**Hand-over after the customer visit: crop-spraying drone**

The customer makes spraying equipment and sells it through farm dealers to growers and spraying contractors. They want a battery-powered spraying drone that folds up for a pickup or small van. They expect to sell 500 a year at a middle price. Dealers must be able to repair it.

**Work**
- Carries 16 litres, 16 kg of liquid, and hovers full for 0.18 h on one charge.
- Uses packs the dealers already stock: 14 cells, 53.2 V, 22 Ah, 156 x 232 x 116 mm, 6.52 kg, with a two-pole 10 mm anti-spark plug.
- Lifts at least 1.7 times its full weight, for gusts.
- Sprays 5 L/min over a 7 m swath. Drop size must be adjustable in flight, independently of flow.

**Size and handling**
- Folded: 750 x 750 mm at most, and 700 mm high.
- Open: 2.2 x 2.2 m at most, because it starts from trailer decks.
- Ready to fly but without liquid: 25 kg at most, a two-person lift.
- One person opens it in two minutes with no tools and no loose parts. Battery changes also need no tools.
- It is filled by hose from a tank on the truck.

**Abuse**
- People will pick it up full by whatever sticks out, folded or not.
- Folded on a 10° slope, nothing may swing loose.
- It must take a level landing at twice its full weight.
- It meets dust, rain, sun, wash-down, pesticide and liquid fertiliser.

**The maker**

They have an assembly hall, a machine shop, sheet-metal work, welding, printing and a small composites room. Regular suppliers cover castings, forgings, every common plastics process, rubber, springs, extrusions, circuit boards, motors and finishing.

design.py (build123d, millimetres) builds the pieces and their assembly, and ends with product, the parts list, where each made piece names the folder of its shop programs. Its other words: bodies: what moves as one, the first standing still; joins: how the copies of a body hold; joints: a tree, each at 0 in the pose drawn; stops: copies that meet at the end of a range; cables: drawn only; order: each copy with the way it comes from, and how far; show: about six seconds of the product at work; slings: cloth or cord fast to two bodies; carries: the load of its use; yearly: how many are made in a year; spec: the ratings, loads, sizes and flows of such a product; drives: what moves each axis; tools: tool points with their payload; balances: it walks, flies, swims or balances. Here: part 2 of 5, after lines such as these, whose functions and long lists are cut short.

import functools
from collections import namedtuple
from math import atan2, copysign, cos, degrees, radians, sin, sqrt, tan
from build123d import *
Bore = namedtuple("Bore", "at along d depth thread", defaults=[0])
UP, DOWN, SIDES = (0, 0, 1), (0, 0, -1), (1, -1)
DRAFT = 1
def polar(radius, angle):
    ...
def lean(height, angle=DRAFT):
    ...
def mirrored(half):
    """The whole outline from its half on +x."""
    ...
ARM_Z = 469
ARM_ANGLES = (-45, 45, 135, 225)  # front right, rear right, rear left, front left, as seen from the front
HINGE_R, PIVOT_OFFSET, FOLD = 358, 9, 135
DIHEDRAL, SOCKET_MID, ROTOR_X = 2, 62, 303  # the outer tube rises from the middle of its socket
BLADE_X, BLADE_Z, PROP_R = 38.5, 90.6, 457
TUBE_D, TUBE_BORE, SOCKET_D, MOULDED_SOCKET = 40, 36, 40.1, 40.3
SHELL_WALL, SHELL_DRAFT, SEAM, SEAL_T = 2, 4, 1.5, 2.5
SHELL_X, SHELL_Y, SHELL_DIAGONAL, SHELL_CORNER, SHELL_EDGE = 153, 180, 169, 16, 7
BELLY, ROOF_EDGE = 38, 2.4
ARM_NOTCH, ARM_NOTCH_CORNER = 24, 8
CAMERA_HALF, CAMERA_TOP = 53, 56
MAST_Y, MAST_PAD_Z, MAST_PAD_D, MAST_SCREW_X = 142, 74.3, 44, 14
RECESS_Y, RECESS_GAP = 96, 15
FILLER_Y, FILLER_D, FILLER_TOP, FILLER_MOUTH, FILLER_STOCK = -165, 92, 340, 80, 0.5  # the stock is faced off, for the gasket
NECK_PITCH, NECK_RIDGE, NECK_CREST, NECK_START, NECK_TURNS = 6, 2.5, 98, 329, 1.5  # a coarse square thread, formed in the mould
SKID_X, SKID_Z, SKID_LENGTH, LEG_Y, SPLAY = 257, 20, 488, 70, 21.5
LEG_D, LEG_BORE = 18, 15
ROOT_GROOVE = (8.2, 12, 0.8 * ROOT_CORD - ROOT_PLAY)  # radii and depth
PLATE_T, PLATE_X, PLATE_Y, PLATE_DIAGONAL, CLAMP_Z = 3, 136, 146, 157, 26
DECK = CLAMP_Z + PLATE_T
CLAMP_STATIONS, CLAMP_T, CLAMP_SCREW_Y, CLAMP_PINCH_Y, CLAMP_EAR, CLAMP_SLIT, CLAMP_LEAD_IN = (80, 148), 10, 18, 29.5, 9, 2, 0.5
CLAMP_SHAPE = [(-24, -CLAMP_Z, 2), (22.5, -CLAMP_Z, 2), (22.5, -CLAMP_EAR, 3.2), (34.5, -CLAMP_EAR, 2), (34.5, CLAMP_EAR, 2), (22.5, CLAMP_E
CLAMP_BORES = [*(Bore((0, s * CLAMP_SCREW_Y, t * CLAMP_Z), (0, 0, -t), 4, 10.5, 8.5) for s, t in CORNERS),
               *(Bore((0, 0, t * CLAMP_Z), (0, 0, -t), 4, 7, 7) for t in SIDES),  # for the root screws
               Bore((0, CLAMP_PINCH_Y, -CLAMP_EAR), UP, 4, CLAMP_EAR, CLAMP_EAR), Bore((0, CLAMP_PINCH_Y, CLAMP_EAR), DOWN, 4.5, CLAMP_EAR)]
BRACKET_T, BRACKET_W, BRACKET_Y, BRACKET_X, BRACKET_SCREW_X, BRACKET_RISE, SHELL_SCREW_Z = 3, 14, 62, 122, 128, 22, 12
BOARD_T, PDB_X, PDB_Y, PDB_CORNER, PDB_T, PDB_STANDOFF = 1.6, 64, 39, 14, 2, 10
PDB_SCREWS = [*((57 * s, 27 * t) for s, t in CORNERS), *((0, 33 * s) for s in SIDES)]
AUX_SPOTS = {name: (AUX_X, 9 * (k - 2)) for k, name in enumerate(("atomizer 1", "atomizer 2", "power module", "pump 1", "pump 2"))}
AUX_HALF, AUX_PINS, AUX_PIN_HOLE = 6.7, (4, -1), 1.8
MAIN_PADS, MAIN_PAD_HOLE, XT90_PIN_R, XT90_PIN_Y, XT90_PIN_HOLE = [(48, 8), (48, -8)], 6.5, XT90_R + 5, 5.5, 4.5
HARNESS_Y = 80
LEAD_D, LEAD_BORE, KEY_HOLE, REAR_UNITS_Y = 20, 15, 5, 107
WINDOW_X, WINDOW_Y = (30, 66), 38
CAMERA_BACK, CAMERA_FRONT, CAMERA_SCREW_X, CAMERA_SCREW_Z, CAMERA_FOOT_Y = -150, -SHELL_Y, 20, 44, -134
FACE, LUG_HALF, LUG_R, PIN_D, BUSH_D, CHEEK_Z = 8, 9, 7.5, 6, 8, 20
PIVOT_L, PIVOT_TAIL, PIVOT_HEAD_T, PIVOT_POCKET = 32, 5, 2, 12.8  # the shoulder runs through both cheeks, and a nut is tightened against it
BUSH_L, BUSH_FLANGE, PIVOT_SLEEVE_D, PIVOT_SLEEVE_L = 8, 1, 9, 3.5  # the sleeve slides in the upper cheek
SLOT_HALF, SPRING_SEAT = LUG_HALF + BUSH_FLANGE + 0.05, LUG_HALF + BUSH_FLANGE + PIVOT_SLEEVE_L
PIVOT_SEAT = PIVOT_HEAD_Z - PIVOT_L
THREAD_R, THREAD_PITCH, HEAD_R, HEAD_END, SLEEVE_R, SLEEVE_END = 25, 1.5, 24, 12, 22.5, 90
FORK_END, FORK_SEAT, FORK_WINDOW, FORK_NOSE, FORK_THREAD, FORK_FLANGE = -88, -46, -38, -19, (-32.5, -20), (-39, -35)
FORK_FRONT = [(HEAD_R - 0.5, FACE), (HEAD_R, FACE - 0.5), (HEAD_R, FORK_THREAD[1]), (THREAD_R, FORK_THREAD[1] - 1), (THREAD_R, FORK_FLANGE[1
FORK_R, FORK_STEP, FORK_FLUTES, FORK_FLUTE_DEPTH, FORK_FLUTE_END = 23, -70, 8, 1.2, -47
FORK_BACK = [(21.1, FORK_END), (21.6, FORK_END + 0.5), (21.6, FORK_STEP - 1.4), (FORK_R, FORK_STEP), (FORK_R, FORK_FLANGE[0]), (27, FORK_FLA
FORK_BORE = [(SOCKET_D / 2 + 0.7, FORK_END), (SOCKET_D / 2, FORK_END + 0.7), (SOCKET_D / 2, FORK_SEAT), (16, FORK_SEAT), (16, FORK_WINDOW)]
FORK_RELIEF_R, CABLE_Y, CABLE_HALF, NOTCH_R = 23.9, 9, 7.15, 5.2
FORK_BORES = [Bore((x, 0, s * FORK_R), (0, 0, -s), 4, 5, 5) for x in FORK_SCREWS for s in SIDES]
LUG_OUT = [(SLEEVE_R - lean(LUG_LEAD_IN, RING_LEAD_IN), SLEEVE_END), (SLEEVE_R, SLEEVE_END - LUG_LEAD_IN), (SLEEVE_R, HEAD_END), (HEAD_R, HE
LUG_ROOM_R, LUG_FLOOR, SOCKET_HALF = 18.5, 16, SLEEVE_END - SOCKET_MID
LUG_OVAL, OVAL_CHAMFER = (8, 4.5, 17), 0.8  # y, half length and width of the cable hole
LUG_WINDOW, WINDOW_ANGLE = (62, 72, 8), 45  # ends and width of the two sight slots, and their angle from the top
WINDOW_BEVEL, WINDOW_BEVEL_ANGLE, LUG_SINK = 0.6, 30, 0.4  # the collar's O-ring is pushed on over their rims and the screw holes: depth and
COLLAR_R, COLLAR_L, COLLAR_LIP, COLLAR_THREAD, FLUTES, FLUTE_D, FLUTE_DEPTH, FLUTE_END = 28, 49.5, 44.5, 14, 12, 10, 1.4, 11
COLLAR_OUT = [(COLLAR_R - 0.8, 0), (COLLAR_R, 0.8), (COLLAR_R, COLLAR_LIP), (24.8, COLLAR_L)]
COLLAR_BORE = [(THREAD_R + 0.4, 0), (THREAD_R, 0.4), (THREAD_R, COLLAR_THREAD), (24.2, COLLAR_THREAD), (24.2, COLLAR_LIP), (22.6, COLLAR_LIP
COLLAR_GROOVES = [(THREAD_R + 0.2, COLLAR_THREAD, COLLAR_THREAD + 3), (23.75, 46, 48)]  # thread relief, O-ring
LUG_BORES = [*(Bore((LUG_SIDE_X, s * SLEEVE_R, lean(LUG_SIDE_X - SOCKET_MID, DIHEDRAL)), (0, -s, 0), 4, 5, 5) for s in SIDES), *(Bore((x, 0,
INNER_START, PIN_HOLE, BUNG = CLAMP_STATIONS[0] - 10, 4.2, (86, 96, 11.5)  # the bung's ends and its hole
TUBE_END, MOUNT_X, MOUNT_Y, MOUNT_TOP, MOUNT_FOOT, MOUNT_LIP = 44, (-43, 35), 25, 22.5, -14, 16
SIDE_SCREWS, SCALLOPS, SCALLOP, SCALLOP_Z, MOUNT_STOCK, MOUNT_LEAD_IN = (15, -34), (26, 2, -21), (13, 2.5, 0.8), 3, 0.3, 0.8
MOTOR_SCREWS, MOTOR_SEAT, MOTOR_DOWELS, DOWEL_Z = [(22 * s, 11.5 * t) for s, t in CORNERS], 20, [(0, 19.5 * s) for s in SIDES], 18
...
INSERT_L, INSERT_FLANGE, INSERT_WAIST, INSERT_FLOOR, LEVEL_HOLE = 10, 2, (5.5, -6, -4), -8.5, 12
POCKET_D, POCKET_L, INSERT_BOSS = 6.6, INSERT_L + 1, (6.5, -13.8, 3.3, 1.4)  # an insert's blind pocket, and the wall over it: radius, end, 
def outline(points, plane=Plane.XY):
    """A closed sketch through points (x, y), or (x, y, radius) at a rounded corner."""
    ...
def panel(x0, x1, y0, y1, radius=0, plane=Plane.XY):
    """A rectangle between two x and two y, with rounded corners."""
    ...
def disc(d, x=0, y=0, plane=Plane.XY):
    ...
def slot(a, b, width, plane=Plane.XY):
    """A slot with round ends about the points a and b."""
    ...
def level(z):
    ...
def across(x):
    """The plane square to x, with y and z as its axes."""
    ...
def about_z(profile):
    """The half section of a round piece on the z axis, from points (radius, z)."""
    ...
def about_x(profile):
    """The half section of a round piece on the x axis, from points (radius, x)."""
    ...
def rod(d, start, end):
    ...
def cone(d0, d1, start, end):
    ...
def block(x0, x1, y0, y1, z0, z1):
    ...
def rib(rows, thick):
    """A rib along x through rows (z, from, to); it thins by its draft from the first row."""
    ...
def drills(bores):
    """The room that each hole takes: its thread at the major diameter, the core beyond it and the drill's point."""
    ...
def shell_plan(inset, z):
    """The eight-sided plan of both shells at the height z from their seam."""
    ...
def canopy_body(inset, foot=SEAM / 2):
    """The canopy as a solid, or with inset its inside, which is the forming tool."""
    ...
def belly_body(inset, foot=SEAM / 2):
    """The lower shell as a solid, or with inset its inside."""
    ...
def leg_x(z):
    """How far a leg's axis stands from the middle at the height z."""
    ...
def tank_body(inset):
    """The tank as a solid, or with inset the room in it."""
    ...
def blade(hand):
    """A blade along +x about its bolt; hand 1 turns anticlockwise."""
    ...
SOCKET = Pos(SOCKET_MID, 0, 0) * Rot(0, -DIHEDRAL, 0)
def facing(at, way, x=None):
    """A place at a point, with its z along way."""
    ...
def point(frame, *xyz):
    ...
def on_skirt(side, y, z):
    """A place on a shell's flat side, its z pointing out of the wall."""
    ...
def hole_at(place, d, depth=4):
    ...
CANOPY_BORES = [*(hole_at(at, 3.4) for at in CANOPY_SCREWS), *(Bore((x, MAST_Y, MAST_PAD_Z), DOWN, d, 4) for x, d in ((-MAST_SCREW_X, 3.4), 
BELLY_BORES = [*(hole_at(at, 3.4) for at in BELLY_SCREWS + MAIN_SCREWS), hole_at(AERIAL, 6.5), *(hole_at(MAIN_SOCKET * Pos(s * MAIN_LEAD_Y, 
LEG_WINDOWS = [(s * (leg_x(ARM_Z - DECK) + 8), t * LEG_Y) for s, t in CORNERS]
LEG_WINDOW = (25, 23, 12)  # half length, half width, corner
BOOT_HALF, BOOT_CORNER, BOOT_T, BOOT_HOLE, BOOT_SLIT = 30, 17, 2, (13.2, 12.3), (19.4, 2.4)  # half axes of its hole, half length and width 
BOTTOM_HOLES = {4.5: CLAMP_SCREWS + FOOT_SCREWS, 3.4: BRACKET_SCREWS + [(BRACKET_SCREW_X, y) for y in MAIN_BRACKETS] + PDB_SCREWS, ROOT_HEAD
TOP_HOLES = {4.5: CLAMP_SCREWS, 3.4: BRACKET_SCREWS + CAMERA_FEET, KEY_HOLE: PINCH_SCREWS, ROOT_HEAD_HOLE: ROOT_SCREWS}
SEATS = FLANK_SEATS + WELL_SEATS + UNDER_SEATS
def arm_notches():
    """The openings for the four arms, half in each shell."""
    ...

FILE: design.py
def make_canopy():
    with BuildPart() as part:
        add(canopy_body(0))
        add(canopy_body(SHELL_WALL, -1), mode=Mode.SUBTRACT)
        add(arm_notches(), mode=Mode.SUBTRACT)
        extrude(panel(-CAMERA_HALF, CAMERA_HALF, -20, CAMERA_TOP, ARM_NOTCH_CORNER, Plane.XZ.offset(SHELL_Y - 14)), 20, mode=Mode.SUBTRACT)
        add(drills(CANOPY_BORES), mode=Mode.SUBTRACT)
    return part.part


def make_lower_shell():
    long, wide, corner = LEG_WINDOW
    with BuildPart() as part:
        add(belly_body(0))
        add(belly_body(SHELL_WALL, -1), mode=Mode.SUBTRACT)
        add(arm_notches(), mode=Mode.SUBTRACT)
        for x, y in LEG_WINDOWS:
            extrude(panel(x - long, x + long, y - wide, y + wide, corner, level(-BELLY - 1)), 5, mode=Mode.SUBTRACT)
        add(rod(LEAD_D, (0, HARNESS_Y, -BELLY - 1), (0, HARNESS_Y, 4 - BELLY)), mode=Mode.SUBTRACT)
        add(drills(BELLY_BORES), mode=Mode.SUBTRACT)
    return part.part


def make_leg_boot():
    """Closes a window of the lower shell, and grips the leg's socket."""
    x, (reach, wide) = leg_x(ARM_Z - BELLY - BOOT_T / 2) - LEG_WINDOWS[0][0], BOOT_SLIT
    with BuildPart() as part:
        with BuildSketch():
            RectangleRounded(2 * BOOT_HALF, 2 * BOOT_HALF, BOOT_CORNER)
            with Locations((x, 0)):
                Ellipse(*BOOT_HOLE, mode=Mode.SUBTRACT)
                Rectangle(wide, 2 * reach, mode=Mode.SUBTRACT)
        extrude(amount=BOOT_T)
    return part.part


def rim_seal(toward):
    """The length of foam strip between two arm grommets, before it is squeezed to the seam's width."""
    clear = (ARM_NOTCH + 0.2) * sqrt(2)
    with BuildPart() as part:
        extrude(shell_plan(-0.5, 0), SEAL_T)
        extrude(shell_plan(3.5, 0), SEAL_T, mode=Mode.SUBTRACT)
        extrude(outline([(clear, 0), (clear + 250, -250), (clear + 250, 250)]).rotate(Axis.Z, toward), SEAL_T, mode=Mode.INTERSECT)
    return part.part


def make_side_seal():
    return rim_seal(0)


def make_end_seal():
    return rim_seal(90)


GROMMET_BORE = TUBE_D - 1
GROMMET = (-7, -4.2, 0.3, 5)  # along the arm from the shells' face: inner lip, groove, outer lip


def grommet_recess():
    return panel(-23.5, 23.5, -23.5, 23.5, 9, across(GROMMET[3] - 2.5))


def make_arm_grommet():
    back, groove, lip, front = GROMMET
    with BuildPart() as part:
        for x0, x1, half, corner in ((back, groove, 26, 11), (groove, lip, ARM_NOTCH, ARM_NOTCH_CORNER), (lip, front, 28, 12)):
            extrude(panel(-half, half, -half, half, corner, across(x0)), x1 - x0)
        fillet(part.faces().sort_by(Axis.X)[-1].edges(), 1.5)
        extrude(grommet_recess(), 2.5, mode=Mode.SUBTRACT)
        add(rod(GROMMET_BORE, (back, 0, 0), (front, 0, 0)), mode=Mode.SUBTRACT)
    return part.part


def centre_plate(holes):
    both = PLATE_DIAGONAL * sqrt(2)
    with BuildPart() as part:
        extrude(outline(mirrored([(both - PLATE_Y, -PLATE_Y, 10), (PLATE_X, PLATE_X - both, 10), (PLATE_X, both - PLATE_X, 10), (both - PLATE_Y, PLATE_Y, 10)])), PLATE_T)
        add([rod(d, (x, y, 0), (x, y, PLATE_T)) for d, spots in holes.items() for x, y in spots], mode=Mode.SUBTRACT)
    return part.part


def make_bottom_plate():
    with BuildPart() as part:
        add(centre_plate(BOTTOM_HOLES))
        add(rod(LEAD_D, (0, HARNESS_Y, 0), (0, HARNESS_Y, PLATE_T)), mode=Mode.SUBTRACT)
    return part.part


def make_top_plate():
    with BuildPart() as part:
        add(centre_plate(TOP_HOLES))
        for s in SIDES:  # windows to the plugs
            extrude(panel(s * WINDOW_X[0], s * WINDOW_X[1], -WINDOW_Y, WINDOW_Y, 10), PLATE_T, mode=Mode.SUBTRACT)
        add(rod(LEAD_D, (0, HARNESS_Y, 0), (0, HARNESS_Y, PLATE_T)), mode=Mode.SUBTRACT)
    return part.part


def make_root_clamp():
    half, r = CLAMP_T / 2, SOCKET_D / 2
    with BuildPart() as part:
        extrude(outline(CLAMP_SHAPE, across(0)), half, both=True)
        revolve(about_x([(0, half), (r + CLAMP_LEAD_IN, half), (r, half - CLAMP_LEAD_IN), (r, -half), (0, -half)]), Axis.X, mode=Mode.SUBTRACT)
        add(block(-CLAMP_T, CLAMP_T, 0, 40, -CLAMP_SLIT / 2, CLAMP_SLIT / 2), mode=Mode.SUBTRACT)
        add(drills(CLAMP_BORES[:-2]), mode=Mode.SUBTRACT)
        add([rod(b.d, b.at, (*b.at[:2], 0)) for b in CLAMP_BORES[-2:]], mode=Mode.SUBTRACT)
    return part.part


def angle_section(heel, foot, rise, thick, splay=0, plane=Plane.XZ):
    """A bent angle: its foot runs along z = 0 from foot to heel, its flange rises leaning out by splay."""
    inward, tip = thick / cos(radians(splay)), heel + lean(rise, splay)
    nose = (tip - thick * cos(radians(splay)), rise + thick * sin(radians(splay)))
    return outline([(foot, 0), (heel, 0, 2 * thick), (tip, rise), nose, (heel + lean(thick, splay) - inward, thick, thick), (foot, thick)], plane)


BRACKET_HEEL = SHELL_X - SHELL_WALL - lean(CLAMP_Z, SHELL_DRAFT)
BRACKET_BORES = [Bore((BRACKET_SCREW_X, 0, 0), UP, 3, 4, 4), hole_at(Pos(0, 0, CLAMP_Z) * on_skirt(1, 0, -SHELL_SCREW_Z) * Pos(0, 0, -SHELL_WALL), 3)._replace(thread=4)]


def make_shell_bracket():
    with BuildPart() as part:
        extrude(angle_section(BRACKET_HEEL, BRACKET_X, BRACKET_RISE, BRACKET_T, SHELL_DRAFT), BRACKET_W / 2, both=True)
        add(drills([b._replace(at=tuple(Vector(b.at) - Vector(b.along) / 2)) for b in BRACKET_BORES]), mode=Mode.SUBTRACT)
    return part.part


CAMERA_BRACKET = (22, 22, 28)  # foot, rise, half width
CAMERA_BORES = [*(Bore((CAMERA_BACK - CAMERA_FOOT_Y, s * CAMERA_SCREW_X, 0), UP, 3, 4, 4) for s in SIDES), *(Bore((0, s * CAMERA_SCREW_X, CAMERA_SCREW_Z - DECK), (-1, 0, 0), 3.4, 4) for s in SIDES)]


def make_camera_bracket():
    foot, rise, half = CAMERA_BRACKET
    with BuildPart() as part:
        extrude(angle_section(0, -foot, rise, BRACKET_T), half, both=True)
        add(drills(CAMERA_BORES), mode=Mode.SUBTRACT)
    return part.part


MAST_H, MAST_FOOT_T, CUP_R, CUP_H = 24, 3, 32, 13


def make_antenna_mast():
    with BuildPart() as part:
        extrude(slot((-MAST_SCREW_X, 0), (MAST_SCREW_X, 0), 10), MAST_FOOT_T, taper=2)
        add([cone(18, 17.8, (0, 0, 0), (0, 0, MAST_FOOT_T + 1)), cone(13.4, 12.6, (0, 0, 1), (0, 0, MAST_H))])
        add(cone(8.4, 7.8, (0, 0, 0), (0, 0, MAST_H)), mode=Mode.SUBTRACT)
        add([cone(3.4, 3.5, (s * MAST_SCREW_X, 0, 0), (s * MAST_SCREW_X, 0, MAST_FOOT_T)) for s in SIDES], mode=Mode.SUBTRACT)
    return part.part


def make_antenna_cup():
    with BuildPart() as part:
        revolve(about_z([(4, 0), (6.35, 0), (6.5, -6), (8.5, -6), (8.7, 0, 1), (CUP_R - 0.3, 0, 3), (CUP_R, CUP_H), (CUP_R - 2.2, CUP_H), (CUP_R - 2.5, 2.2, 1), (3.9, 2.2)]), Axis.Z)
    return part.part


def board(shape, screws, d, thick=BOARD_T):
    with BuildPart() as part:
        extrude(shape, thick)
        add([rod(d, (x, y, 0), (x, y, thick)) for x, y in screws], mode=Mode.SUBTRACT)
    return part.part


def make_distribution_board():
    with BuildPart() as part:
        add(board(panel(-PDB_X, PDB_X, -PDB_Y, PDB_Y, PDB_CORNER), PDB_SCREWS, 3.2, PDB_T))
        with Locations(*MAIN_PADS):
            Hole(MAIN_PAD_HOLE / 2)
        with PolarLocations(XT90_PIN_R, 4, ARM_ANGLES[0]), Locations((0, XT90_PIN_Y), (0, -XT90_PIN_Y)):
            Hole(XT90_PIN_HOLE / 2)
        with Locations(*AUX_SPOTS.values()), Locations(*((x, 0) for x in AUX_PINS)):
            Hole(AUX_PIN_HOLE / 2)
    return part.part


# ======== Arms
def tube(outer, bore, x0, x1, bores=()):
    """Along x."""
    with BuildPart() as part:
        add(rod(outer, (x0, 0, 0), (x1, 0, 0)))
        add([rod(bore, (x0, 0, 0), (x1, 0, 0)), *drills(bores)], mode=Mode.SUBTRACT)
    return part.part


def make_inner_tube():
    """The slot in its end runs onto a root screw, which sets the arm's length and stands its rotor upright."""
    with BuildPart() as part:
        add(tube(TUBE_D, TUBE_BORE, INNER_START, HINGE_R + FORK_SEAT, INNER_BORES))
        add(block(INNER_START, CLAMP_STATIONS[0], -PIN_HOLE / 2, PIN_HOLE / 2, 0, TUBE_D), mode=Mode.SUBTRACT)
    return part.part


def make_outer_tube():
    with BuildPart() as part:
        add(tube(TUBE_D, TUBE_BORE, -SOCKET_HALF, ROTOR_X + TUBE_END, OUTER_BORES))
        extrude(slot(*LEAD_SLOT), TUBE_D, mode=Mode.SUBTRACT)
    return part.part


def groove_x(r_floor, r_open, x0, x1):
    return about_x([(r_floor, x0), (r_open, x0), (r_open, x1), (r_floor, x1)])


def groove_z(r_floor, r_open, z0, z1):
    return about_z([(r_floor, z0), (r_open, z0), (r_open, z1), (r_floor, z1)])


def fork_waste():
    """Seen from above: what the folded collar and the swinging face need, and the cheeks' outer slope."""
    folded = Pos(0, -PIVOT_OFFSET, 0) * Rot(0, 0, -FOLD)
    side, knuckle = PIVOT_OFFSET - COLLAR_R - 0.1, FACE - 0.3
    with BuildSketch(level(-30)) as sketch:
        with BuildLine():
            start, far = point(folded, knuckle, 0, 0)[:2], point(folded, 45, side, 0)[:2]
            wall = Polyline(start, point(folded, FACE - 3, side, 0)[:2], far, (far[0], -45), (FACE + 8, -45), (FACE + 8, 1 - PIVOT_OFFSET), (FACE, 1 - PIVOT_OFFSET), (knuckle, -PIVOT_OFFSET))
            RadiusArc((knuckle, -PIVOT_OFFSET), start, knuckle)
        make_face()
        fillet(sketch.vertices().sort_by_distance(point(folded, FACE - 3, side, 0))[0], NOTCH_R)
        Polygon((FACE + 6, 3), (FACE + 6, 32), (FORK_NOSE, 32), (FORK_NOSE, HEAD_R), align=None)
    return sketch.sketch


def flute_spots(radius, depth, count, first=0):
    return [polar(radius - depth + FLUTE_D / 2, first + 360 * k / count) for k in range(count)]


def flutes(spots, end, mouth):
    """What a ball mill leaves that is plunged along x from mouth until its centre is at end."""
    tip = end + copysign(FLUTE_D / 2, end - mouth)
    one = revolve(about_x([(0, tip), (FLUTE_D / 2, tip, FLUTE_D / 2 - 0.01), (FLUTE_D / 2, mouth), (0, mouth)]), Axis.X, mode=Mode.PRIVATE)
    return [Pos(0, y, z) * one.rotate(Axis.X, degrees(atan2(z, y))) for y, z in spots]


FORK_FLUTE_SPOTS, FLUTE_SPOTS = flute_spots(FORK_R, FORK_FLUTE_DEPTH, FORK_FLUTES, 180 / FORK_FLUTES), flute_spots(COLLAR_R, FLUTE_DEPTH, FLUTES)
PIVOT_BORES = ((PIVOT_POCKET, SPRING_SEAT - 0.5), (PIVOT_SLEEVE_D, 0), (PIN_D, -CHEEK_Z))  # diameter and floor


def make_hinge_fork():
    with BuildPart() as part:
        revolve(about_x([(0, FACE), *FORK_FRONT, *FORK_BACK[-2::-1], *FORK_BORE, (0, FORK_WINDOW)]), Axis.X)
        revolve(groove_x(FORK_RELIEF_R, 30, FORK_FLANGE[1], FORK_THREAD[0]), Axis.X, mode=Mode.SUBTRACT)
        extrude(fork_waste(), 60, dir=UP, mode=Mode.SUBTRACT)
        extrude(slot((-40, 0), (CABLE_Y, 0), 2 * CABLE_HALF, across(FORK_WINDOW)), 60, mode=Mode.SUBTRACT)
        add(block(FORK_NOSE, FACE, -40, 40, -SLOT_HALF, SLOT_HALF), mode=Mode.SUBTRACT)
        add([block(FORK_NOSE, FACE, -40, 40, z, z + 10) for z in (CHEEK_Z, -CHEEK_Z - 10)], mode=Mode.SUBTRACT)
        add([rod(d, (0, -PIVOT_OFFSET, floor), (0, -PIVOT_OFFSET, CHEEK_Z)) for d, floor in PIVOT_BORES], mode=Mode.SUBTRACT)
        add(rod(PIVOT_POCKET, (0, -PIVOT_OFFSET, -CHEEK_Z), (0, -PIVOT_OFFSET, PIVOT_SEAT)), mode=Mode.SUBTRACT)  # for the nut
        add([*flutes(FORK_FLUTE_SPOTS, FORK_FLUTE_END, FORK_END), *drills(FORK_BORES)], mode=Mode.SUBTRACT)
    return part.part


def make_hinge_lug():
    y, half, wide = LUG_OVAL
    with BuildPart() as part:
        revolve(about_x([(0, LUG_FLOOR), (LUG_ROOM_R, LUG_FLOOR), (LUG_ROOM_R, SLEEVE_END), *LUG_OUT, (0, FACE)]), Axis.X)
        extrude(disc(2 * LUG_R, 0, -PIVOT_OFFSET), LUG_HALF, both=True)
        add(block(0, FACE + 1, -PIVOT_OFFSET - LUG_R, LUG_R - PIVOT_OFFSET, -LUG_HALF, LUG_HALF))
        add(SOCKET * rod(SOCKET_D, (-SOCKET_HALF, 0, 0), (SOCKET_HALF + 2, 0, 0)), mode=Mode.SUBTRACT)
        extrude(slot((y, -half), (y, half), wide, across(FACE)), LUG_FLOOR - FACE, mode=Mode.SUBTRACT)
        extrude(slot((y, -half), (y, half), wide + 2 * OVAL_CHAMFER, across(FACE)), OVAL_CHAMFER, taper=45, mode=Mode.SUBTRACT)  # spares hose and leads
        for s in SIDES:
            window = lambda z, more=0: slot((LUG_WINDOW[0], 0), (LUG_WINDOW[1], 0), LUG_WINDOW[2] + 2 * more, level(z)).rotate(Axis.X, s * WINDOW_ANGLE)
            extrude(window(15), 10, mode=Mode.SUBTRACT)
            extrude(window(SLEEVE_R - WINDOW_BEVEL + 1, 1 / tan(radians(WINDOW_BEVEL_ANGLE))), -1.2, taper=90 - WINDOW_BEVEL_ANGLE, mode=Mode.SUBTRACT)
        add([rod(BUSH_D, (0, -PIVOT_OFFSET, -LUG_HALF), (0, -PIVOT_OFFSET, LUG_HALF)), *drills([b._replace(at=tuple(Vector(b.at) - Vector(b.along) / 2)) for b in LUG_BORES])], mode=Mode.SUBTRACT)
        add([facing(b.at, b.along) * turned([(0, -0.5), (b.d / 2 + LUG_SINK + 0.5, -0.5), (0, b.d / 2 + LUG_SINK)]) for b in LUG_BORES], mode=Mode.SUBTRACT)
    return part.part


def make_lock_collar():
    with BuildPart() as part:
        revolve(about_x([*COLLAR_OUT, *COLLAR_BORE[::-1]]), Axis.X)
        for radius, x0, x1 in COLLAR_GROOVES:
            revolve(groove_x(radius, 20, x0, x1), Axis.X, mode=Mode.SUBTRACT)
        add(flutes(FLUTE_SPOTS, FLUTE_END, COLLAR_L), mode=Mode.SUBTRACT)
    return part.part


# ======== Pods
def mount_section():
    with BuildSketch(across(MOUNT_X[0])) as sketch:
        add(panel(-MOUNT_Y, MOUNT_Y, MOUNT_FOOT, MOUNT_TOP, 1))
        Circle(SOCKET_D / 2 - MOUNT_STOCK, mode=Mode.SUBTRACT)
        add(panel(-MOUNT_LIP, MOUNT_LIP, -30, -5), mode=Mode.SUBTRACT)
    return sketch.sketch


def make_pod_mount():
    (wide, half, deep), (x0, x1), r = SCALLOP, MOUNT_X, SOCKET_D / 2
    with BuildPart() as part:
        extrude(mount_section(), x1 - x0)
        revolve(about_x([(0, x0), (r + MOUNT_LEAD_IN, x0), (r, x0 + MOUNT_LEAD_IN), (r, x1), (0, x1)]), Axis.X, mode=Mode.SUBTRACT)
        add([rod(8, (x, y, MOUNT_FOOT), (x, y, MOTOR_SEAT)) for x, y in MOTOR_SCREWS], mode=Mode.SUBTRACT)  # the motor's screws go in through the open side
        for s in SIDES:
            for x in SCALLOPS:
                extrude(slot((x, SCALLOP_Z - half), (x, SCALLOP_Z + half), wide, Plane.XZ.offset(s * MOUNT_Y)), deep, both=True, mode=Mode.SUBTRACT)
        add(drills(MOUNT_BORES + DOWEL_BORES), mode=Mode.SUBTRACT)
    return part.part


def saddle_section():
    with BuildSketch(across(SADDLE_X[0])) as sketch:
        add(panel(-MOUNT_Y, MOUNT_Y, *SADDLE_Z, 1))
        Circle(TUBE_D / 2, mode=Mode.SUBTRACT)
    return sketch.sketch


def make_pod_saddle():
    with BuildPart() as part:
        extrude(saddle_section(), SADDLE_X[1] - SADDLE_X[0])
        add(drills(SADDLE_BORES), mode=Mode.SUBTRACT)
    return part.part


def make_nozzle_hanger():
    (x1, y), (x0, _) = SADDLE_SCREWS[:2]
    side = [(x1 + 6, y + 4.4, 4), (x1 - 6, y + 4.4, 4), (x1 - 12, y - 3, 6), (x0 + 12, y - 3, 6), (x0 + 6, y + 4.4, 4), (x0 - 6, y + 4.4, 4)]
    with BuildPart() as part:
        extrude(outline([*side, *((x, -y, r) for x, y, r in side[::-1])]), HANGER_T)
        add([rod(ROD_THREAD, (0, 0, 0), (0, 0, HANGER_T)), *(rod(3.4, (x, y, 0), (x, y, HANGER_T)) for x, y in SADDLE_SCREWS)], mode=Mode.SUBTRACT)
    return part.part


def make_controller_plate():
    holes = [(LEAD_X, 0, TRAY_HOLE), *((x, y, 4.5) for x, y in MOTOR_SCREWS), *((x, y, 3.2) for x, y in MOTOR_DOWELS), *((x, y, 3.4) for x, y in CASE_SCREWS),
             *((x, y, PEG_D + 0.2) for x, y in PLUG_PEGS)]
    with BuildPart() as part:
        extrude(panel(CASE_X[0], MOUNT_X[1], -CASE_Y, CASE_Y, 4), TRAY_T)
        add([rod(d, (x, y, 0), (x, y, TRAY_T)) for x, y, d in holes], mode=Mode.SUBTRACT)
    return part.part


def plug_sockets():
    """Each plug's cup lies against a shoulder, and its lead passes on."""
    (front, back), end = PLUG_X, PHASE_MOUTH + BULLET_CUP
    return [rod(d, (front, y, PHASE_Z), (x, y, PHASE_Z)) for y in PHASE_Y for d, x in ((BULLET_D + 0.1, end), (PHASE_D + 0.3, back))]


def make_plug_holder():
    """Holds a motor's three plugs rigid and in order. Its foot is caught under the motor base and its pegs stand in the plate, which takes the pull of unplugging."""
    (front, back), (toe, top), half = PLUG_X, PLUG_FOOT, PHASE_Y[-1] + PLUG_COLLAR / 2
    with BuildPart() as part:
        for end in (front, toe):
            extrude(panel(-half, half, BASE_Z, top, 0, across(back)), end - back, dir=(1, 0, 0), taper=0.6)
        extrude(panel(-half, half, BASE_Z + 1, PHASE_Z, 0, across(back)), -2.4, dir=(1, 0, 0))
        add([cone(PLUG_COLLAR, PLUG_COLLAR - 0.2, (back, y, PHASE_Z), (front, y, PHASE_Z)) for y in PHASE_Y])
        add([Pos(x, y, BASE_Z) * turned([(0, -TRAY_T), (PEG_D / 2 - 0.5, -TRAY_T), (PEG_D / 2, 0.5 - TRAY_T), (PEG_D / 2, 1), (0, 1)]) for x, y in PLUG_PEGS])
        add(plug_sockets(), mode=Mode.SUBTRACT)
    return part.part


@functools.cache
def case_room():
    """What the die's core forms inside the controller case."""
    (x0, x1), roof = CASE_X, CASE_TOP - CASE_WALL
    with BuildPart() as part:
        extrude(panel(x0 + CASE_WALL, x1 - CASE_WALL, CASE_WALL - CASE_Y, CASE_Y - CASE_WALL, 2.5, level(BASE_Z)), roof - BASE_Z, taper=2)
        extrude(panel(LABEL_X[0] + 1.8, LABEL_X[1] - 1.8, CASE_WALL - LABEL_Y, LABEL_Y - CASE_WALL, 2, level(ESC_Z)), LABEL_TOP - CASE_WALL - ESC_Z, taper=2)
        for x, y in CASE_SCREWS:  # corner posts
            post = [x - 8, x + 3.8] if x < LABEL_X[0] else [x - 3.8, x + 8]
            extrude(panel(*post, *sorted((y * 0.8, y * 1.4)), 3.5, level(BASE_Z)), roof - BASE_Z, taper=-2, mode=Mode.SUBTRACT)
        add([cone(6.5, 6.7, (x, 0, ESC_Z), (x, 0, CASE_TOP)) for x in ESC_SCREWS], mode=Mode.SUBTRACT)
    return part.part


@functools.cache
def case_casting():
    x0, x1 = CASE_X
    with BuildPart() as part:
        extrude(panel(x0, x1, -CASE_Y, CASE_Y, 4, level(BASE_Z)), CASE_TOP - BASE_Z, taper=1.5)
        fillet(part.faces().sort_by(Axis.Z)[-1].edges(), 1.2)
        for k in range(-4, 5):  # the outer fins stop short of the screws
            (back, front), y = ((LABEL_X[0] + 1, x1 - 10.5) if abs(k) > 2 else (x0 + 2.5, x1 - 2.5)), k * FIN_PITCH
            loft([panel(back + cut, front - cut, y - half, y + half, 0, level(z)) for z, cut, half in ((CASE_TOP - 0.5, 0, 1.05), (FIN_TOP - 0.5, 4, 0.65))])
        extrude(panel(*LABEL_X, -LABEL_Y, LABEL_Y, 0, level(CASE_TOP - 0.5)), LABEL_TOP - CASE_TOP + 0.5, taper=2)
        extrude(panel(LABEL_X[0] + 3, LABEL_X[1] - 3, -16.5, 16.5, 2, level(LABEL_TOP)), -0.3, taper=10, mode=Mode.SUBTRACT)  # the label's recess
        for x0, x1 in ((ESC_SCREWS[0] - 3.5, LABEL_X[0] + 2), (ESC_SCREWS[1] - 3.5, ESC_SCREWS[1] + 3.5)):  # bosses for the board's screws, between three fins
            extrude(panel(x0, x1, -FIN_PITCH, FIN_PITCH, 0, level(CASE_TOP - 1)), 8, taper=2)
        add(case_room(), mode=Mode.SUBTRACT)
    return part.part


def make_controller_case():
    with BuildPart() as part:
        add(case_casting())
        add(drills(CASE_BORES), mode=Mode.SUBTRACT)
    return part.part


def make_controller_board():
    """Its rear corners are cut back for the case's posts."""
    (x0, x1), (x, y) = ESC_X, ESC_NOTCH
    side = [(x1, ESC_Y, 2), (x, ESC_Y, 2), (x, y, 1.5), (x0, y, 2)]
    with BuildPart() as part:
        add(board(outline([*side, *((x, -y, r) for x, y, r in side[::-1])]), [(x, 0) for x in ESC_SCREWS], 3.2))
        with Locations(*((LEAD_X, s * SUPPLY_Y) for s in SIDES)):
            Hole(SUPPLY_HOLE / 2)
    return part.part


def make_thermal_pad():
    with BuildPart() as part:
        extrude(panel(*PAD_X, 1 - ESC_Y, ESC_Y - 1, 2), PAD_T)
    return part.part


def band_bore():
    return cone(MOULDED_SOCKET, MOULDED_SOCKET + 0.25, (-BAND_W / 2, 0, 0), (BAND_W / 2, 0, 0))


def band_pilots():
    return [cone(2.4, 2.15, b.at, (0, b.at[1], 10.5)) for b in BAND_BORES]


@functools.cache
def band_moulding():
    with BuildPart() as part:
        side = [(BAND_R - 0.05, BAND_BEAD / 2), (BAND_R - 0.5, BAND_BEAD / 2), (BAND_R - 0.55, BAND_W / 2), (0, BAND_W / 2)]
        revolve(about_x([*((r, -x) for r, x in side[::-1]), (BAND_R, 0), *side]), Axis.X)
        for b in BAND_BORES:
            add(cone(6.8, 6.6, (0, b.at[1], 0), b.at))
        add([band_bore(), *band_pilots()], mode=Mode.SUBTRACT)
    return part.part


def make_controller_band():
    with BuildPart() as part:
        add(band_moulding())
        add(drills(BAND_BORES), mode=Mode.SUBTRACT)
    return part.part


def lamp_moulding():
    with BuildPart() as part:
        revolve(about_x([(LAMP_HOLE / 2, LAMP_FLOOR), (MOULDED_SOCKET / 2, LAMP_FLOOR, LAMP_FILLETS[0]), (MOULDED_SOCKET / 2 + 0.15, MOUNT_X[1] + 0.2), (22.8, MOUNT_X[1] + 0.2), (22.5, LAMP_FRONT), (19.8, LAMP_FRONT),
                         (19.7, LAMP_WEB, LAMP_FILLETS[1]), (LAMP_HOLE / 2 + 0.1, LAMP_WEB)]), Axis.X)
        for s in SIDES:
            add(cone(5.4, 5.2, (LAMP_WEB, s * LAMP_SCREW_Y, 0), (LAMP_BOARD_X, s * LAMP_SCREW_Y, 0)))
            add(cone(1.75, 1.85, (LAMP_FLOOR, s * LAMP_SCREW_Y, 0), (LAMP_BOARD_X, s * LAMP_SCREW_Y, 0)), mode=Mode.SUBTRACT)
    return part.part


def make_lamp_holder():
    with BuildPart() as part:
        add(lamp_moulding())
        add(drills(LAMP_BORES), mode=Mode.SUBTRACT)
    return part.part


def make_lamp_board():
    return board(disc(LAMP_BOARD_D), [(s * LAMP_SCREW_Y, 0) for s in SIDES], 2.4)


LENS_ROOM = [(18.1, LAMP_FRONT - 3), (17.8, LENS_END - 5, LENS_FILLET), (14.8, LENS_END - 2, LENS_FILLET), (0, LENS_END - 2)]

def make_lamp_lens():
    with BuildPart() as part:
        revolve(about_x([(0, LENS_END), (15.6, LENS_END), (19.9, LENS_END - 4.2), (20.4, LAMP_FRONT), (19.72, LAMP_FRONT), (19.66, LAMP_FRONT - 3), *LENS_ROOM]), Axis.X)
        for k in range(12):  # prisms that spread the light
            add(cone(5, 3.4, (LAMP_FRONT, *polar(19.6, 30 * k)), (LENS_END - 4.5, *polar(19.6, 30 * k))))
        for y, z in ((0, 0), *(polar(10.5, 45 * k) for k in range(8))):  # facets on its front
            add(cone(7.4, 2.5, (LENS_END, y, z), (LENS_END + 0.9, y, z)))
        revolve(about_x([(0, LAMP_FRONT - 3), *LENS_ROOM]), Axis.X, mode=Mode.SUBTRACT)
    return part.part


# ======== Motors and propellers
BASE_STOCK = 0.5


def base_vents():
    """Air in, water out."""
    return [cone(11, 11.4, (*polar(42, a), BASE_FLOOR), (*polar(42, a), BASE_SEAT)) for a in range(15, 360, 30) if abs(a - 180) > 20]


@functools.cache
def base_casting():
    foot, top = BASE_Z - BASE_STOCK, TOWER_TOP
    with BuildPart() as part:
        revolve(about_z([(13.6, foot), (32, foot), (32.4, BASE_FLOOR, 1), (52, BASE_FLOOR, 2), (BASE_R - 0.3, BASE_FLOOR + 3.5, 2), (BASE_R, BASE_RIM), (BASE_R - 1.8, BASE_RIM), (BASE_R - 2.3, BASE_FLOOR + 4.5, 1), (51, BASE_FLOOR + 2.2, 1),
                         (33, BASE_FLOOR + 2.2), (32, BASE_SEAT), (19.2, BASE_SEAT, 1.5), (TOWER_R + 0.3, top), (11.6, top), (11.9, BEARING_STOP - BASE_STOCK), (13.4, BEARING_STOP - BASE_STOCK)]), Axis.Z)
        add(base_vents(), mode=Mode.SUBTRACT)
    return part.part


def make_motor_base():
    with BuildPart() as part:
        add(base_casting())
        revolve(about_z([(0, BASE_Z - 1), (40, BASE_Z - 1), (40, BASE_Z), *BASE_BORE, *TOWER_SEAT[-2::-1], (0, TOWER_TOP)]), Axis.Z, mode=Mode.SUBTRACT)
        revolve(groove_z(CIRCLIP_GROOVE[0], 10, *CIRCLIP_GROOVE[1:]), Axis.Z, mode=Mode.SUBTRACT)
        revolve(about_z([(TOWER_R - 0.5, TOWER_TOP), (TOWER_R, TOWER_TOP - 0.5), (TOWER_R, STATOR_SEAT), (22, STATOR_SEAT), (22, TOWER_TOP)]), Axis.Z, mode=Mode.SUBTRACT)
        add(drills(BASE_BORES), mode=Mode.SUBTRACT)
    return part.part


@functools.cache
def bell_casting():
    under, top = BELL_Z
    with BuildPart() as part:
        revolve(about_z([(0, BEARING_TOP - BASE_STOCK), (8.5, BEARING_TOP - BASE_STOCK), (9, under, 1.5), (BELL_R, under), (BELL_R - 0.1, top, 1), (24.5, top), (24, BELL_PAD + BASE_STOCK), (0, BELL_PAD + BASE_STOCK)]), Axis.Z)
        add([cone(8.4, 7.8, (x, y, under), (x, y, SPIGOT_Z)) for x, y in HUB_SCREWS])
        # The skirt's unbroken spigot carries the magnet ring: 910 mm2 of bond, which tightens as the cap warms.
        revolve(about_z([(SKIRT_R - 0.2, under), (BELL_R, under), (BELL_R - 0.1, YOKE_Z[1] - BASE_STOCK), (YOKE_R + 0.6, YOKE_Z[1] - BASE_STOCK), (YOKE_R + 0.5, SPIGOT_Z), (SKIRT_R, SPIGOT_Z)]), Axis.Z)
        for k in range(BELL_SLOTS):  # fan ribs, long and short in turn
            start, wide = (44, 2.4) if k % 2 else (8, 4.2)
            extrude(panel(start, SKIRT_R + 1, -wide / 2, wide / 2, 0, level(under)).rotate(Axis.Z, 360 * k / BELL_SLOTS), YOKE_Z[1] - under, taper=2)
        add(cone(11, 10.2, (0, 0, BEARING_TOP - 1), (0, 0, BELL_PAD + BASE_STOCK)), mode=Mode.SUBTRACT)
    return part.part


SLOT_ANGLES = [360 * (k + 0.5) / BELL_SLOTS for k in range(BELL_SLOTS)]


def make_bell_cap():
    with BuildPart() as part:
        add(bell_casting())
        add([rod(SLOT_CUTTER, (*polar(SLOT_CENTRE, a), BELL_Z[0] - SLOT_W), (*polar(SLOT_CENTRE, a), BELL_Z[0])) for a in SLOT_ANGLES], mode=Mode.SUBTRACT)
        revolve(groove_z(YOKE_R - 0.02, 60, BEARING_TOP, YOKE_Z[1]), Axis.Z, mode=Mode.SUBTRACT)
        add(rod(BELL_R, (0, 0, BELL_PAD), (0, 0, BELL_PAD + BASE_STOCK)), mode=Mode.SUBTRACT)  # the propeller's pad is faced square to the bore
        add([rod(20, (0, 0, BEARING_TOP - 1), (0, 0, BEARING_TOP)), rod(SHAFT_D - 0.03, (0, 0, BEARING_TOP), (0, 0, BELL_PAD))], mode=Mode.SUBTRACT)
        add([rod(4, (x, y, SPIGOT_Z), (x, y, BELL_PAD)) for x, y in HUB_SCREWS], mode=Mode.SUBTRACT)
    return part.part


def make_rotor_shaft():
    with BuildPart() as part:
        revolve(about_z([(0, SHAFT_END), *SHAFT_OUT, (0, PILOT_TOP)]), Axis.Z)
        add(drills([SHAFT_BORE]), mode=Mode.SUBTRACT)
    return part.part


def ring(outer, bore, z0, z1):
    with BuildPart() as part:
        revolve(groove_z(bore / 2, outer / 2, z0, z1), Axis.Z)
    return part.part


def make_bearing_spacer():
    return ring(*SPACER_D, BEARING_STOP, BEARING_Z[1])


def make_propeller_hub():
    inner, outer, deep = ROOT_GROOVE
    with BuildPart() as part:
        extrude(panel(-HUB_X, HUB_X, -HUB_Y, HUB_Y, HUB_CORNER, level(BELL_PAD)), HUB_DECK - BELL_PAD)
        add(block(-HUB_BLOCK, HUB_BLOCK, -HUB_Y, HUB_Y, HUB_DECK, BAR_Z))
        add([rod(PILOT_D, (0, 0, BELL_PAD), (0, 0, BAR_Z)), *(rod(8, (s * BLADE_X, 0, BELL_PAD), (s * BLADE_X, 0, HUB_DECK)) for s in SIDES)], mode=Mode.SUBTRACT)
        add([rod(d, (x, y, z), (x, y, BAR_Z)) for x, y in HUB_SCREWS for d, z in ((4.5, BELL_PAD), (8, HUB_SEAT))], mode=Mode.SUBTRACT)
        add([Pos(s * BLADE_X, 0) * ring(2 * outer, 2 * inner, HUB_DECK - deep, HUB_DECK) for s in SIDES], mode=Mode.SUBTRACT)
    return part.part


def make_hub_bar():
    with BuildPart() as part:
        extrude(panel(-HUB_X, HUB_X, -HUB_Y, HUB_Y, HUB_CORNER, level(BAR_Z)), BAR_T)
        chamfer(part.faces().sort_by(Axis.Z)[-1].edges(), BAR_CHAMFER)
        add([rod(d, (x, 0, BAR_Z), (x, 0, BAR_Z + BAR_T)) for x, d in ((-BLADE_X, 8.2), (0, BAR_HOLE), (BLADE_X, 8.2))], mode=Mode.SUBTRACT)
        add([rod(BAR_SPOT_D, (s * BLADE_X, 0, BAR_Z + BAR_T - BAR_SPOT), (s * BLADE_X, 0, BAR_Z + BAR_T)) for s in SIDES], mode=Mode.SUBTRACT)
    return part.part


def make_blade_ccw():
    return blade(1)


def make_blade_cw():
    return blade(-1)


# ======== Atomizers
ROD_SCREW = Bore((-15.4, 0, ROD_SCREW_Z), (1, 0, 0), 3.4, 4)
ROD_TAP = Bore((-ROD_D / 2, 0, ROD_SCREW_Z), (1, 0, 0), 3, 4.5, 4.5)


def make_atomizer_rod():
    with BuildPart() as part:
        revolve(about_z([(ROD_BORE / 2, ROD_TOP[0][1]), *ROD_TOP, *ROD_LOW[-2::-1], (ROD_BORE / 2, ROD_END)]), Axis.Z)
        revolve(groove_z(ROD_RELIEF[0], 15, *ROD_RELIEF[1:]), Axis.Z, mode=Mode.SUBTRACT)
        add(drills([ROD_TAP]), mode=Mode.SUBTRACT)
    return part.part


HOOD_ROOM = [(30.8, HOOD_RIM), (29.6, -158, 2), (HOOD_BORE / 2 + 0.05, HOOD_THROAT, 2), (HOOD_BORE / 2 - 0.48, NECK_TOP)]


def hood_vents():
    return [extrude(panel(30.2, 36, -1.4, 1.4, 0, level(HOOD_RIM)), 5, taper=3, mode=Mode.PRIVATE).rotate(Axis.Z, 6 + 12 * k) for k in range(30)]


def hood_pockets():
    """Open to the side and upward, for the screws' heads."""
    return [extrude(slot((x, y), (1.5 * x, 1.5 * y), HOOD_POCKET, level(HOOD_SEAT)), 35, taper=-0.7, mode=Mode.PRIVATE) for x, y in HOOD_SCREWS]


def hood_holes():
    return [cone(3.5, 3.3, (x, y, COVER_Z), (x, y, HOOD_SEAT)) for x, y in HOOD_SCREWS]


@functools.cache
def hood_moulding():
    with BuildPart() as part:
        revolve(about_z([(0, NECK_TOP), (15.2, NECK_TOP), (15.9, -145.5, 3), (32, -156.3, 4), (32.9, -179), (33.5, -179.6), (33.7, HOOD_RIM), (0, HOOD_RIM)]), Axis.Z)
        add([cone(3.2, 3.9, (x * 1.22, y * 1.22, HOOD_SEAT), (x * 1.22, y * 1.22, HOOD_RIM)) for x, y in HOOD_SCREWS])  # ribs under the pockets
        bosses = [extrude(slot((x, y), (1.3 * x, 1.3 * y), HOOD_POCKET + 3.6, level(COVER_Z)), 35, taper=-0.7, mode=Mode.PRIVATE) for x, y in HOOD_SCREWS]
        add(revolve(about_z([(0, HOOD_RIM), *HOOD_ROOM, (0, NECK_TOP)]), Axis.Z, mode=Mode.PRIVATE).cut(*bosses), mode=Mode.SUBTRACT)
        add([*hood_vents(), *hood_pockets(), *hood_holes()], mode=Mode.SUBTRACT)
    return part.part


def make_atomizer_hood():
    with BuildPart() as part:
        add(hood_moulding())
        add([rod(HOOD_BORE, (0, 0, HOOD_THROAT), (0, 0, NECK_TOP)), *drills([ROD_SCREW])], mode=Mode.SUBTRACT)
    return part.part


def make_atomizer_cover():
    with BuildPart() as part:
        revolve(about_z([(0, COVER_BORE[-1][1]), *COVER_BORE[::-1], *COVER_OUT, (0, COVER_Z)]), Axis.Z)
        extrude(slot((FEED_X, 0), (FEED_X - 10, 0), COVER_NOTCH, level(CAN_TOP)), COVER_Z - CAN_TOP, mode=Mode.SUBTRACT)
        add([rod(d, (x, y, COVER_Z), (x, y, SPIN_BEARING_Z[1])) for (x, y), d in ((COVER_LEAD, COVER_LEAD_D), *((spot, 3) for spot in HOOD_SCREWS))], mode=Mode.SUBTRACT)
        add(drills(COVER_BORES), mode=Mode.SUBTRACT)
    return part.part


def make_atomizer_can():
    with BuildPart() as part:
        revolve(about_z([*CAN_OUT, *SEAL_SEAT, *CAN_BORE[-2::-1]]), Axis.Z)
        add(block(-CAN_R, -CAN_FLAT, -CAN_R, CAN_R, CAN_FLANGE, CAN_FLAT_TOP), mode=Mode.SUBTRACT)
        add([*(rod(b.d, b.at, (*b.at[:2], CAN_FLANGE)) for b in CAN_BORES), *drills(COVER_HOLES)], mode=Mode.SUBTRACT)
    return part.part


def make_atomizer_spindle():
    with BuildPart() as part:
        revolve(about_z([(0, SPINDLE_END), *SPINDLE_OUT, (0, SPINDLE_OUT[-1][1])]), Axis.Z)
        add(block(SPINDLE_FLAT, 4, -4, 4, SPINDLE_END, SPINDLE_SHOULDER), mode=Mode.SUBTRACT)
    return part.part


def head_pilots():
    return [cone(2.4, 2.15, (x, y, CAN_END), (x, y, CAN_END - 12)) for x, y in HEAD_SCREWS]


def make_feed_head():
    """A funnel that takes the liquid from the can's flange to the middle of the disc."""
    low = HEAD_BOTTOM
    with BuildPart() as part:
        revolve(about_z([(29.4, CAN_END), (29.2, CAN_END - 6), (23, CAN_END - 12, 2), (19.5, low, 1.5), (11, low), (10.9, low - 2), (8.8, low - 2), (9, low + 2.2), (17.5, low + 2.8, 1), (20.8, CAN_END - 11, 2), (27.1, CAN_END - 4.8), (27.3, CAN_END)]), Axis.Z)
        for x, y in HEAD_SCREWS:
            add([cone(6.2, 6.8, (x, y, CAN_END), (x, y, CAN_END - 8)), cone(6.8, 5.6, (x, y, CAN_END - 8), (x, y, CAN_END - 16))])
        add(head_pilots(), mode=Mode.SUBTRACT)
        for angle in HEAD_ANGLES:  # a rib between each two bosses
            add(rib([(CAN_END - 6.5, 26.2, 27.5), (CAN_END - 12, 21.8, 27.3), (CAN_END - 17, 21, 27), (low + 4, 19, 22.5)], 2.2).rotate(Axis.Z, angle + 180))
    return part.part


def make_atomizer_shroud():
    """Its ring of teeth breaks the drops a second time."""
    top, r = HEAD_BOTTOM, SHROUD_D / 2
    with BuildPart() as part:
        revolve(about_z([(11, top), (20, top), (r - 0.2, top - 2.5, 1.5), (r, top - 6.5), (r - 1.8, top - 6.5), (r - 2, top - 4.4), (20, top - 2), (10.95, top - 2)]), Axis.Z)
        add([cone(2.6, 1.9, (*polar(38.6, 10 * k), top - 3.5), (*polar(38.6, 10 * k), DISC_Z + 1.2)) for k in range(36)])
    return part.part


def make_atomizer_disc():
    r = DISC_D / 2
    with BuildPart() as part:
        revolve(about_z([(0, DISC_Z), (r, DISC_Z), (r - 0.1, DISC_Z + 2), (5.7, DISC_Z + 2, 1), (5.5, DISC_HUB), (0, DISC_HUB)]), Axis.Z)
        add([extrude(panel(12, r - 0.5, -0.7, 0.7, 0, level(DISC_Z + 2)), 1.5, taper=5, mode=Mode.PRIVATE).rotate(Axis.Z, 15 * k) for k in range(24)])
        with BuildSketch(level(DISC_HUB)):  # takes the spindle's flat
            Circle(SPINDLE_D / 2 + 0.08)
            add(panel(SPINDLE_FLAT + 0.08, 4, -4, 4), mode=Mode.SUBTRACT)
        extrude(amount=DISC_Z - DISC_HUB, taper=0.6, mode=Mode.SUBTRACT)
    return part.part


# ======== Landing gear
def make_leg():
    with BuildPart() as part:
        add(rod(LEG_D, (0, 0, STUB_GAP), (0, 0, LEG_TOP - LEG_SEAT)))
        add([rod(LEG_BORE, (0, 0, 0), (0, 0, LEG_TOP)), *drills(LEG_BORES)], mode=Mode.SUBTRACT)
    return part.part


def make_skid():
    return tube(LEG_D, LEG_BORE, -SKID_LENGTH / 2, SKID_LENGTH / 2, SKID_BORES)


def make_rail():
    return tube(LEG_D, LEG_BORE, STUB_GAP - LEG_Y, LEG_Y - STUB_GAP)


def make_skid_sleeve():
    return ring(SLEEVE_OD, SLEEVE_BORE, 0, SLEEVE_L)


def tee_half(stem, bore, bolts):
    """Half of a split tee: the bar lies along x, the stem along y."""
    reach = TEE_R + 2
    with BuildPart() as part:
        add([rod(2 * TEE_R, (-TEE_BAR, 0, 0), (TEE_BAR, 0, 0)), rod(2 * TEE_R - 0.2, (0, 0, 0), (0, stem, 0))])
        extrude(panel(-TEE_BAR, TEE_BAR, -reach, stem, 0, level(TEE_GAP)), TEE_FLAT - TEE_GAP, taper=DRAFT, mode=Mode.INTERSECT)
        add(tee_grooves(stem, bore), mode=Mode.SUBTRACT)
        add([cone(3.3, 3.6, (x, y, 0), (x, y, TEE_R)) for x, y in bolts], mode=Mode.SUBTRACT)
    return part.part


def tee_grooves(stem, bore, past=1):
    return [rod(LEG_D, (-TEE_BAR - past, 0, 0), (TEE_BAR + past, 0, 0)), rod(bore, (0, 0, 0), (0, stem + past, 0))]


def make_skid_tee_half():
    return tee_half(SKID_TEE_STEM, SKID_TEE_BORE, [(0, y) for y in SKID_BOLTS])


def make_rail_tee_half():
    return tee_half(RAIL_TEE_STEM, RAIL_TEE_BORE, [(x, 0) for x in RAIL_BOLTS])


SEAT_PLANE = Plane((0, 0, 0), x_dir=(cos(radians(SPLAY)), 0, -sin(radians(SPLAY))), z_dir=(sin(radians(SPLAY)), 0, cos(radians(SPLAY))))
SOCKET_BORES = [*(hole_at(SEAT_PLANE.location * Pos(x, y, 0), 4.5, 4.5) for x, y in SOCKET_SCREWS), Bore((0, 13, -SOCKET_BOLT), (0, -1, 0), 3.2, 27)]


@functools.cache
def socket_moulding():
    """The leg runs down -z; the flange lies level under the bottom plate."""
    with BuildPart() as part:
        revolve(about_z([(0, 10), (13, 10), (12, -SOCKET_L), (SOCKET_BORE / 2 + 0.5, -SOCKET_L), (SOCKET_BORE / 2 - 0.1, 0.6 - SOCKET_L), (SOCKET_BORE / 2 - 0.45, -LEG_SEAT), (0, -LEG_SEAT)]), Axis.Z)
        add([rib([(10, 11, 23), (-5, 11, 22.5), (-26, 11, 11.6)], 2.8).rotate(Axis.Z, 90 * s) for s in SIDES])
        split(bisect_by=SEAT_PLANE, keep=Keep.BOTTOM)
        loft([panel(-17, 17, -24, 24, 6, SEAT_PLANE), panel(-16.8, 16.8, -23.8, 23.8, 5.8, SEAT_PLANE.offset(-SOCKET_FLANGE).shift_origin(tuple(Vector(0, 0, -SOCKET_FLANGE / cos(radians(SPLAY))))))])
        add(cone(14, 15, (0, 0, -LEG_SEAT), (0, 0, 10)), mode=Mode.SUBTRACT)
    return part.part


def make_leg_socket():
    with BuildPart() as part:
        add(socket_moulding())
        add([rod(SOCKET_BORE, (0, 0, -SOCKET_L), (0, 0, -LEG_SEAT)), *drills(SOCKET_BORES)], mode=Mode.SUBTRACT)
    return part.part


STRAP_H = RECESS_GAP - INSERT_FLANGE


def strap_holes():
    """Narrowest under the screws' heads."""
    return [cone(STRAP_HOLE + 0.3, STRAP_HOLE, (0, s * STRAP_SPAN, 0), (0, s * STRAP_SPAN, STRAP_H)) for s in SIDES]


def make_tank_clamp_half():
    """Two halves stand 0.6 apart round the rail, so that their screws, at 0.4 N m, pinch it with 1,000 N. The rail's tees are their end stops."""
    with BuildPart() as part:
        add(rod(2 * TEE_R, (-STRAP_W / 2, 0, 0), (STRAP_W / 2, 0, 0)))
        extrude(panel(-STRAP_W / 2, STRAP_W / 2, -14, 14, 0, level(TEE_GAP)), TEE_R + 1, taper=DRAFT, mode=Mode.INTERSECT)
        for s in SIDES:
            add(cone(10.4, 9.8, (0, s * STRAP_SPAN, TEE_GAP), (0, s * STRAP_SPAN, STRAP_H)))
        add([rod(LEG_D, (-STRAP_W, 0, 0), (STRAP_W, 0, 0)), *strap_holes()], mode=Mode.SUBTRACT)
    return part.part


HOLDER_BORE = Bore((31, -7.3, HOLDER_L / 2), (-0.66, -0.751, 0), 6.5, 5)


def holder_room():
    with BuildPart() as part:
        with BuildSketch():
            add(outline([corner[:2] for corner in HOLDER_SHAPE]))
            offset(amount=-HOLDER_WALL - HOLDER_CORNER, kind=Kind.INTERSECTION)
            Circle(LEG_D / 2 + HOLDER_WALL + HOLDER_CORNER, mode=Mode.SUBTRACT)
            offset(amount=HOLDER_CORNER)
        extrude(amount=HOLDER_L - HOLDER_WALL, taper=0.6)
        fillet(part.faces().sort_by(Axis.Z)[-1].edges(), HOLDER_FILLET)
    return part.part


@functools.cache
def holder_moulding():
    """The rail runs along z. Its hole is for an optional aerial."""
    with BuildPart() as part:
        extrude(outline(HOLDER_SHAPE), HOLDER_L, taper=0.6)
        add(cone(23.4, 22.6, (0, 0, 0), (0, 0, HOLDER_L)))
        add(holder_room(), mode=Mode.SUBTRACT)
        add(cone(LEG_D + 0.05, LEG_D + 0.65, (0, 0, 0), (0, 0, HOLDER_L)), mode=Mode.SUBTRACT)
    return part.part


def make_rail_holder():
    with BuildPart() as part:
        add(holder_moulding())
        add(drills([HOLDER_BORE._replace(at=tuple(Vector(HOLDER_BORE.at) - Vector(HOLDER_BORE.along)))]), mode=Mode.SUBTRACT)
    return part.part


# ======== Tank and battery bay
def square_thread(inner, outer, wide, start, turns):
    """A right-hand coil between two diameters at the filler's pitch, half a turn at a time."""
    section = panel(inner / 2, outer / 2, start - wide / 2, start + wide / 2, 0, Plane.XZ)
    half = Solid.sweep(section.face(), Edge.make_helix(NECK_PITCH, NECK_PITCH / 2, outer / 2, (0, 0, start)), is_frenet=True)
    return [half.rotate(Axis.Z, 180 * k).translate((0, 0, k * NECK_PITCH / 2)) for k in range(round(2 * turns))]


@functools.cache
def tank_moulding():
    """What the mould encloses; its pins form the inserts' blind pockets."""
    with BuildPart() as part:
        add(tank_body(0))
        for coil in square_thread(FILLER_D - 1, NECK_CREST, NECK_RIDGE, NECK_START, NECK_TURNS):
            add(coil.translate((0, FILLER_Y, 0)))
        add([seat * rod(POCKET_D, (0, 0, 0), (0, 0, -POCKET_L)) for seat in SEATS], mode=Mode.SUBTRACT)
    return part.part
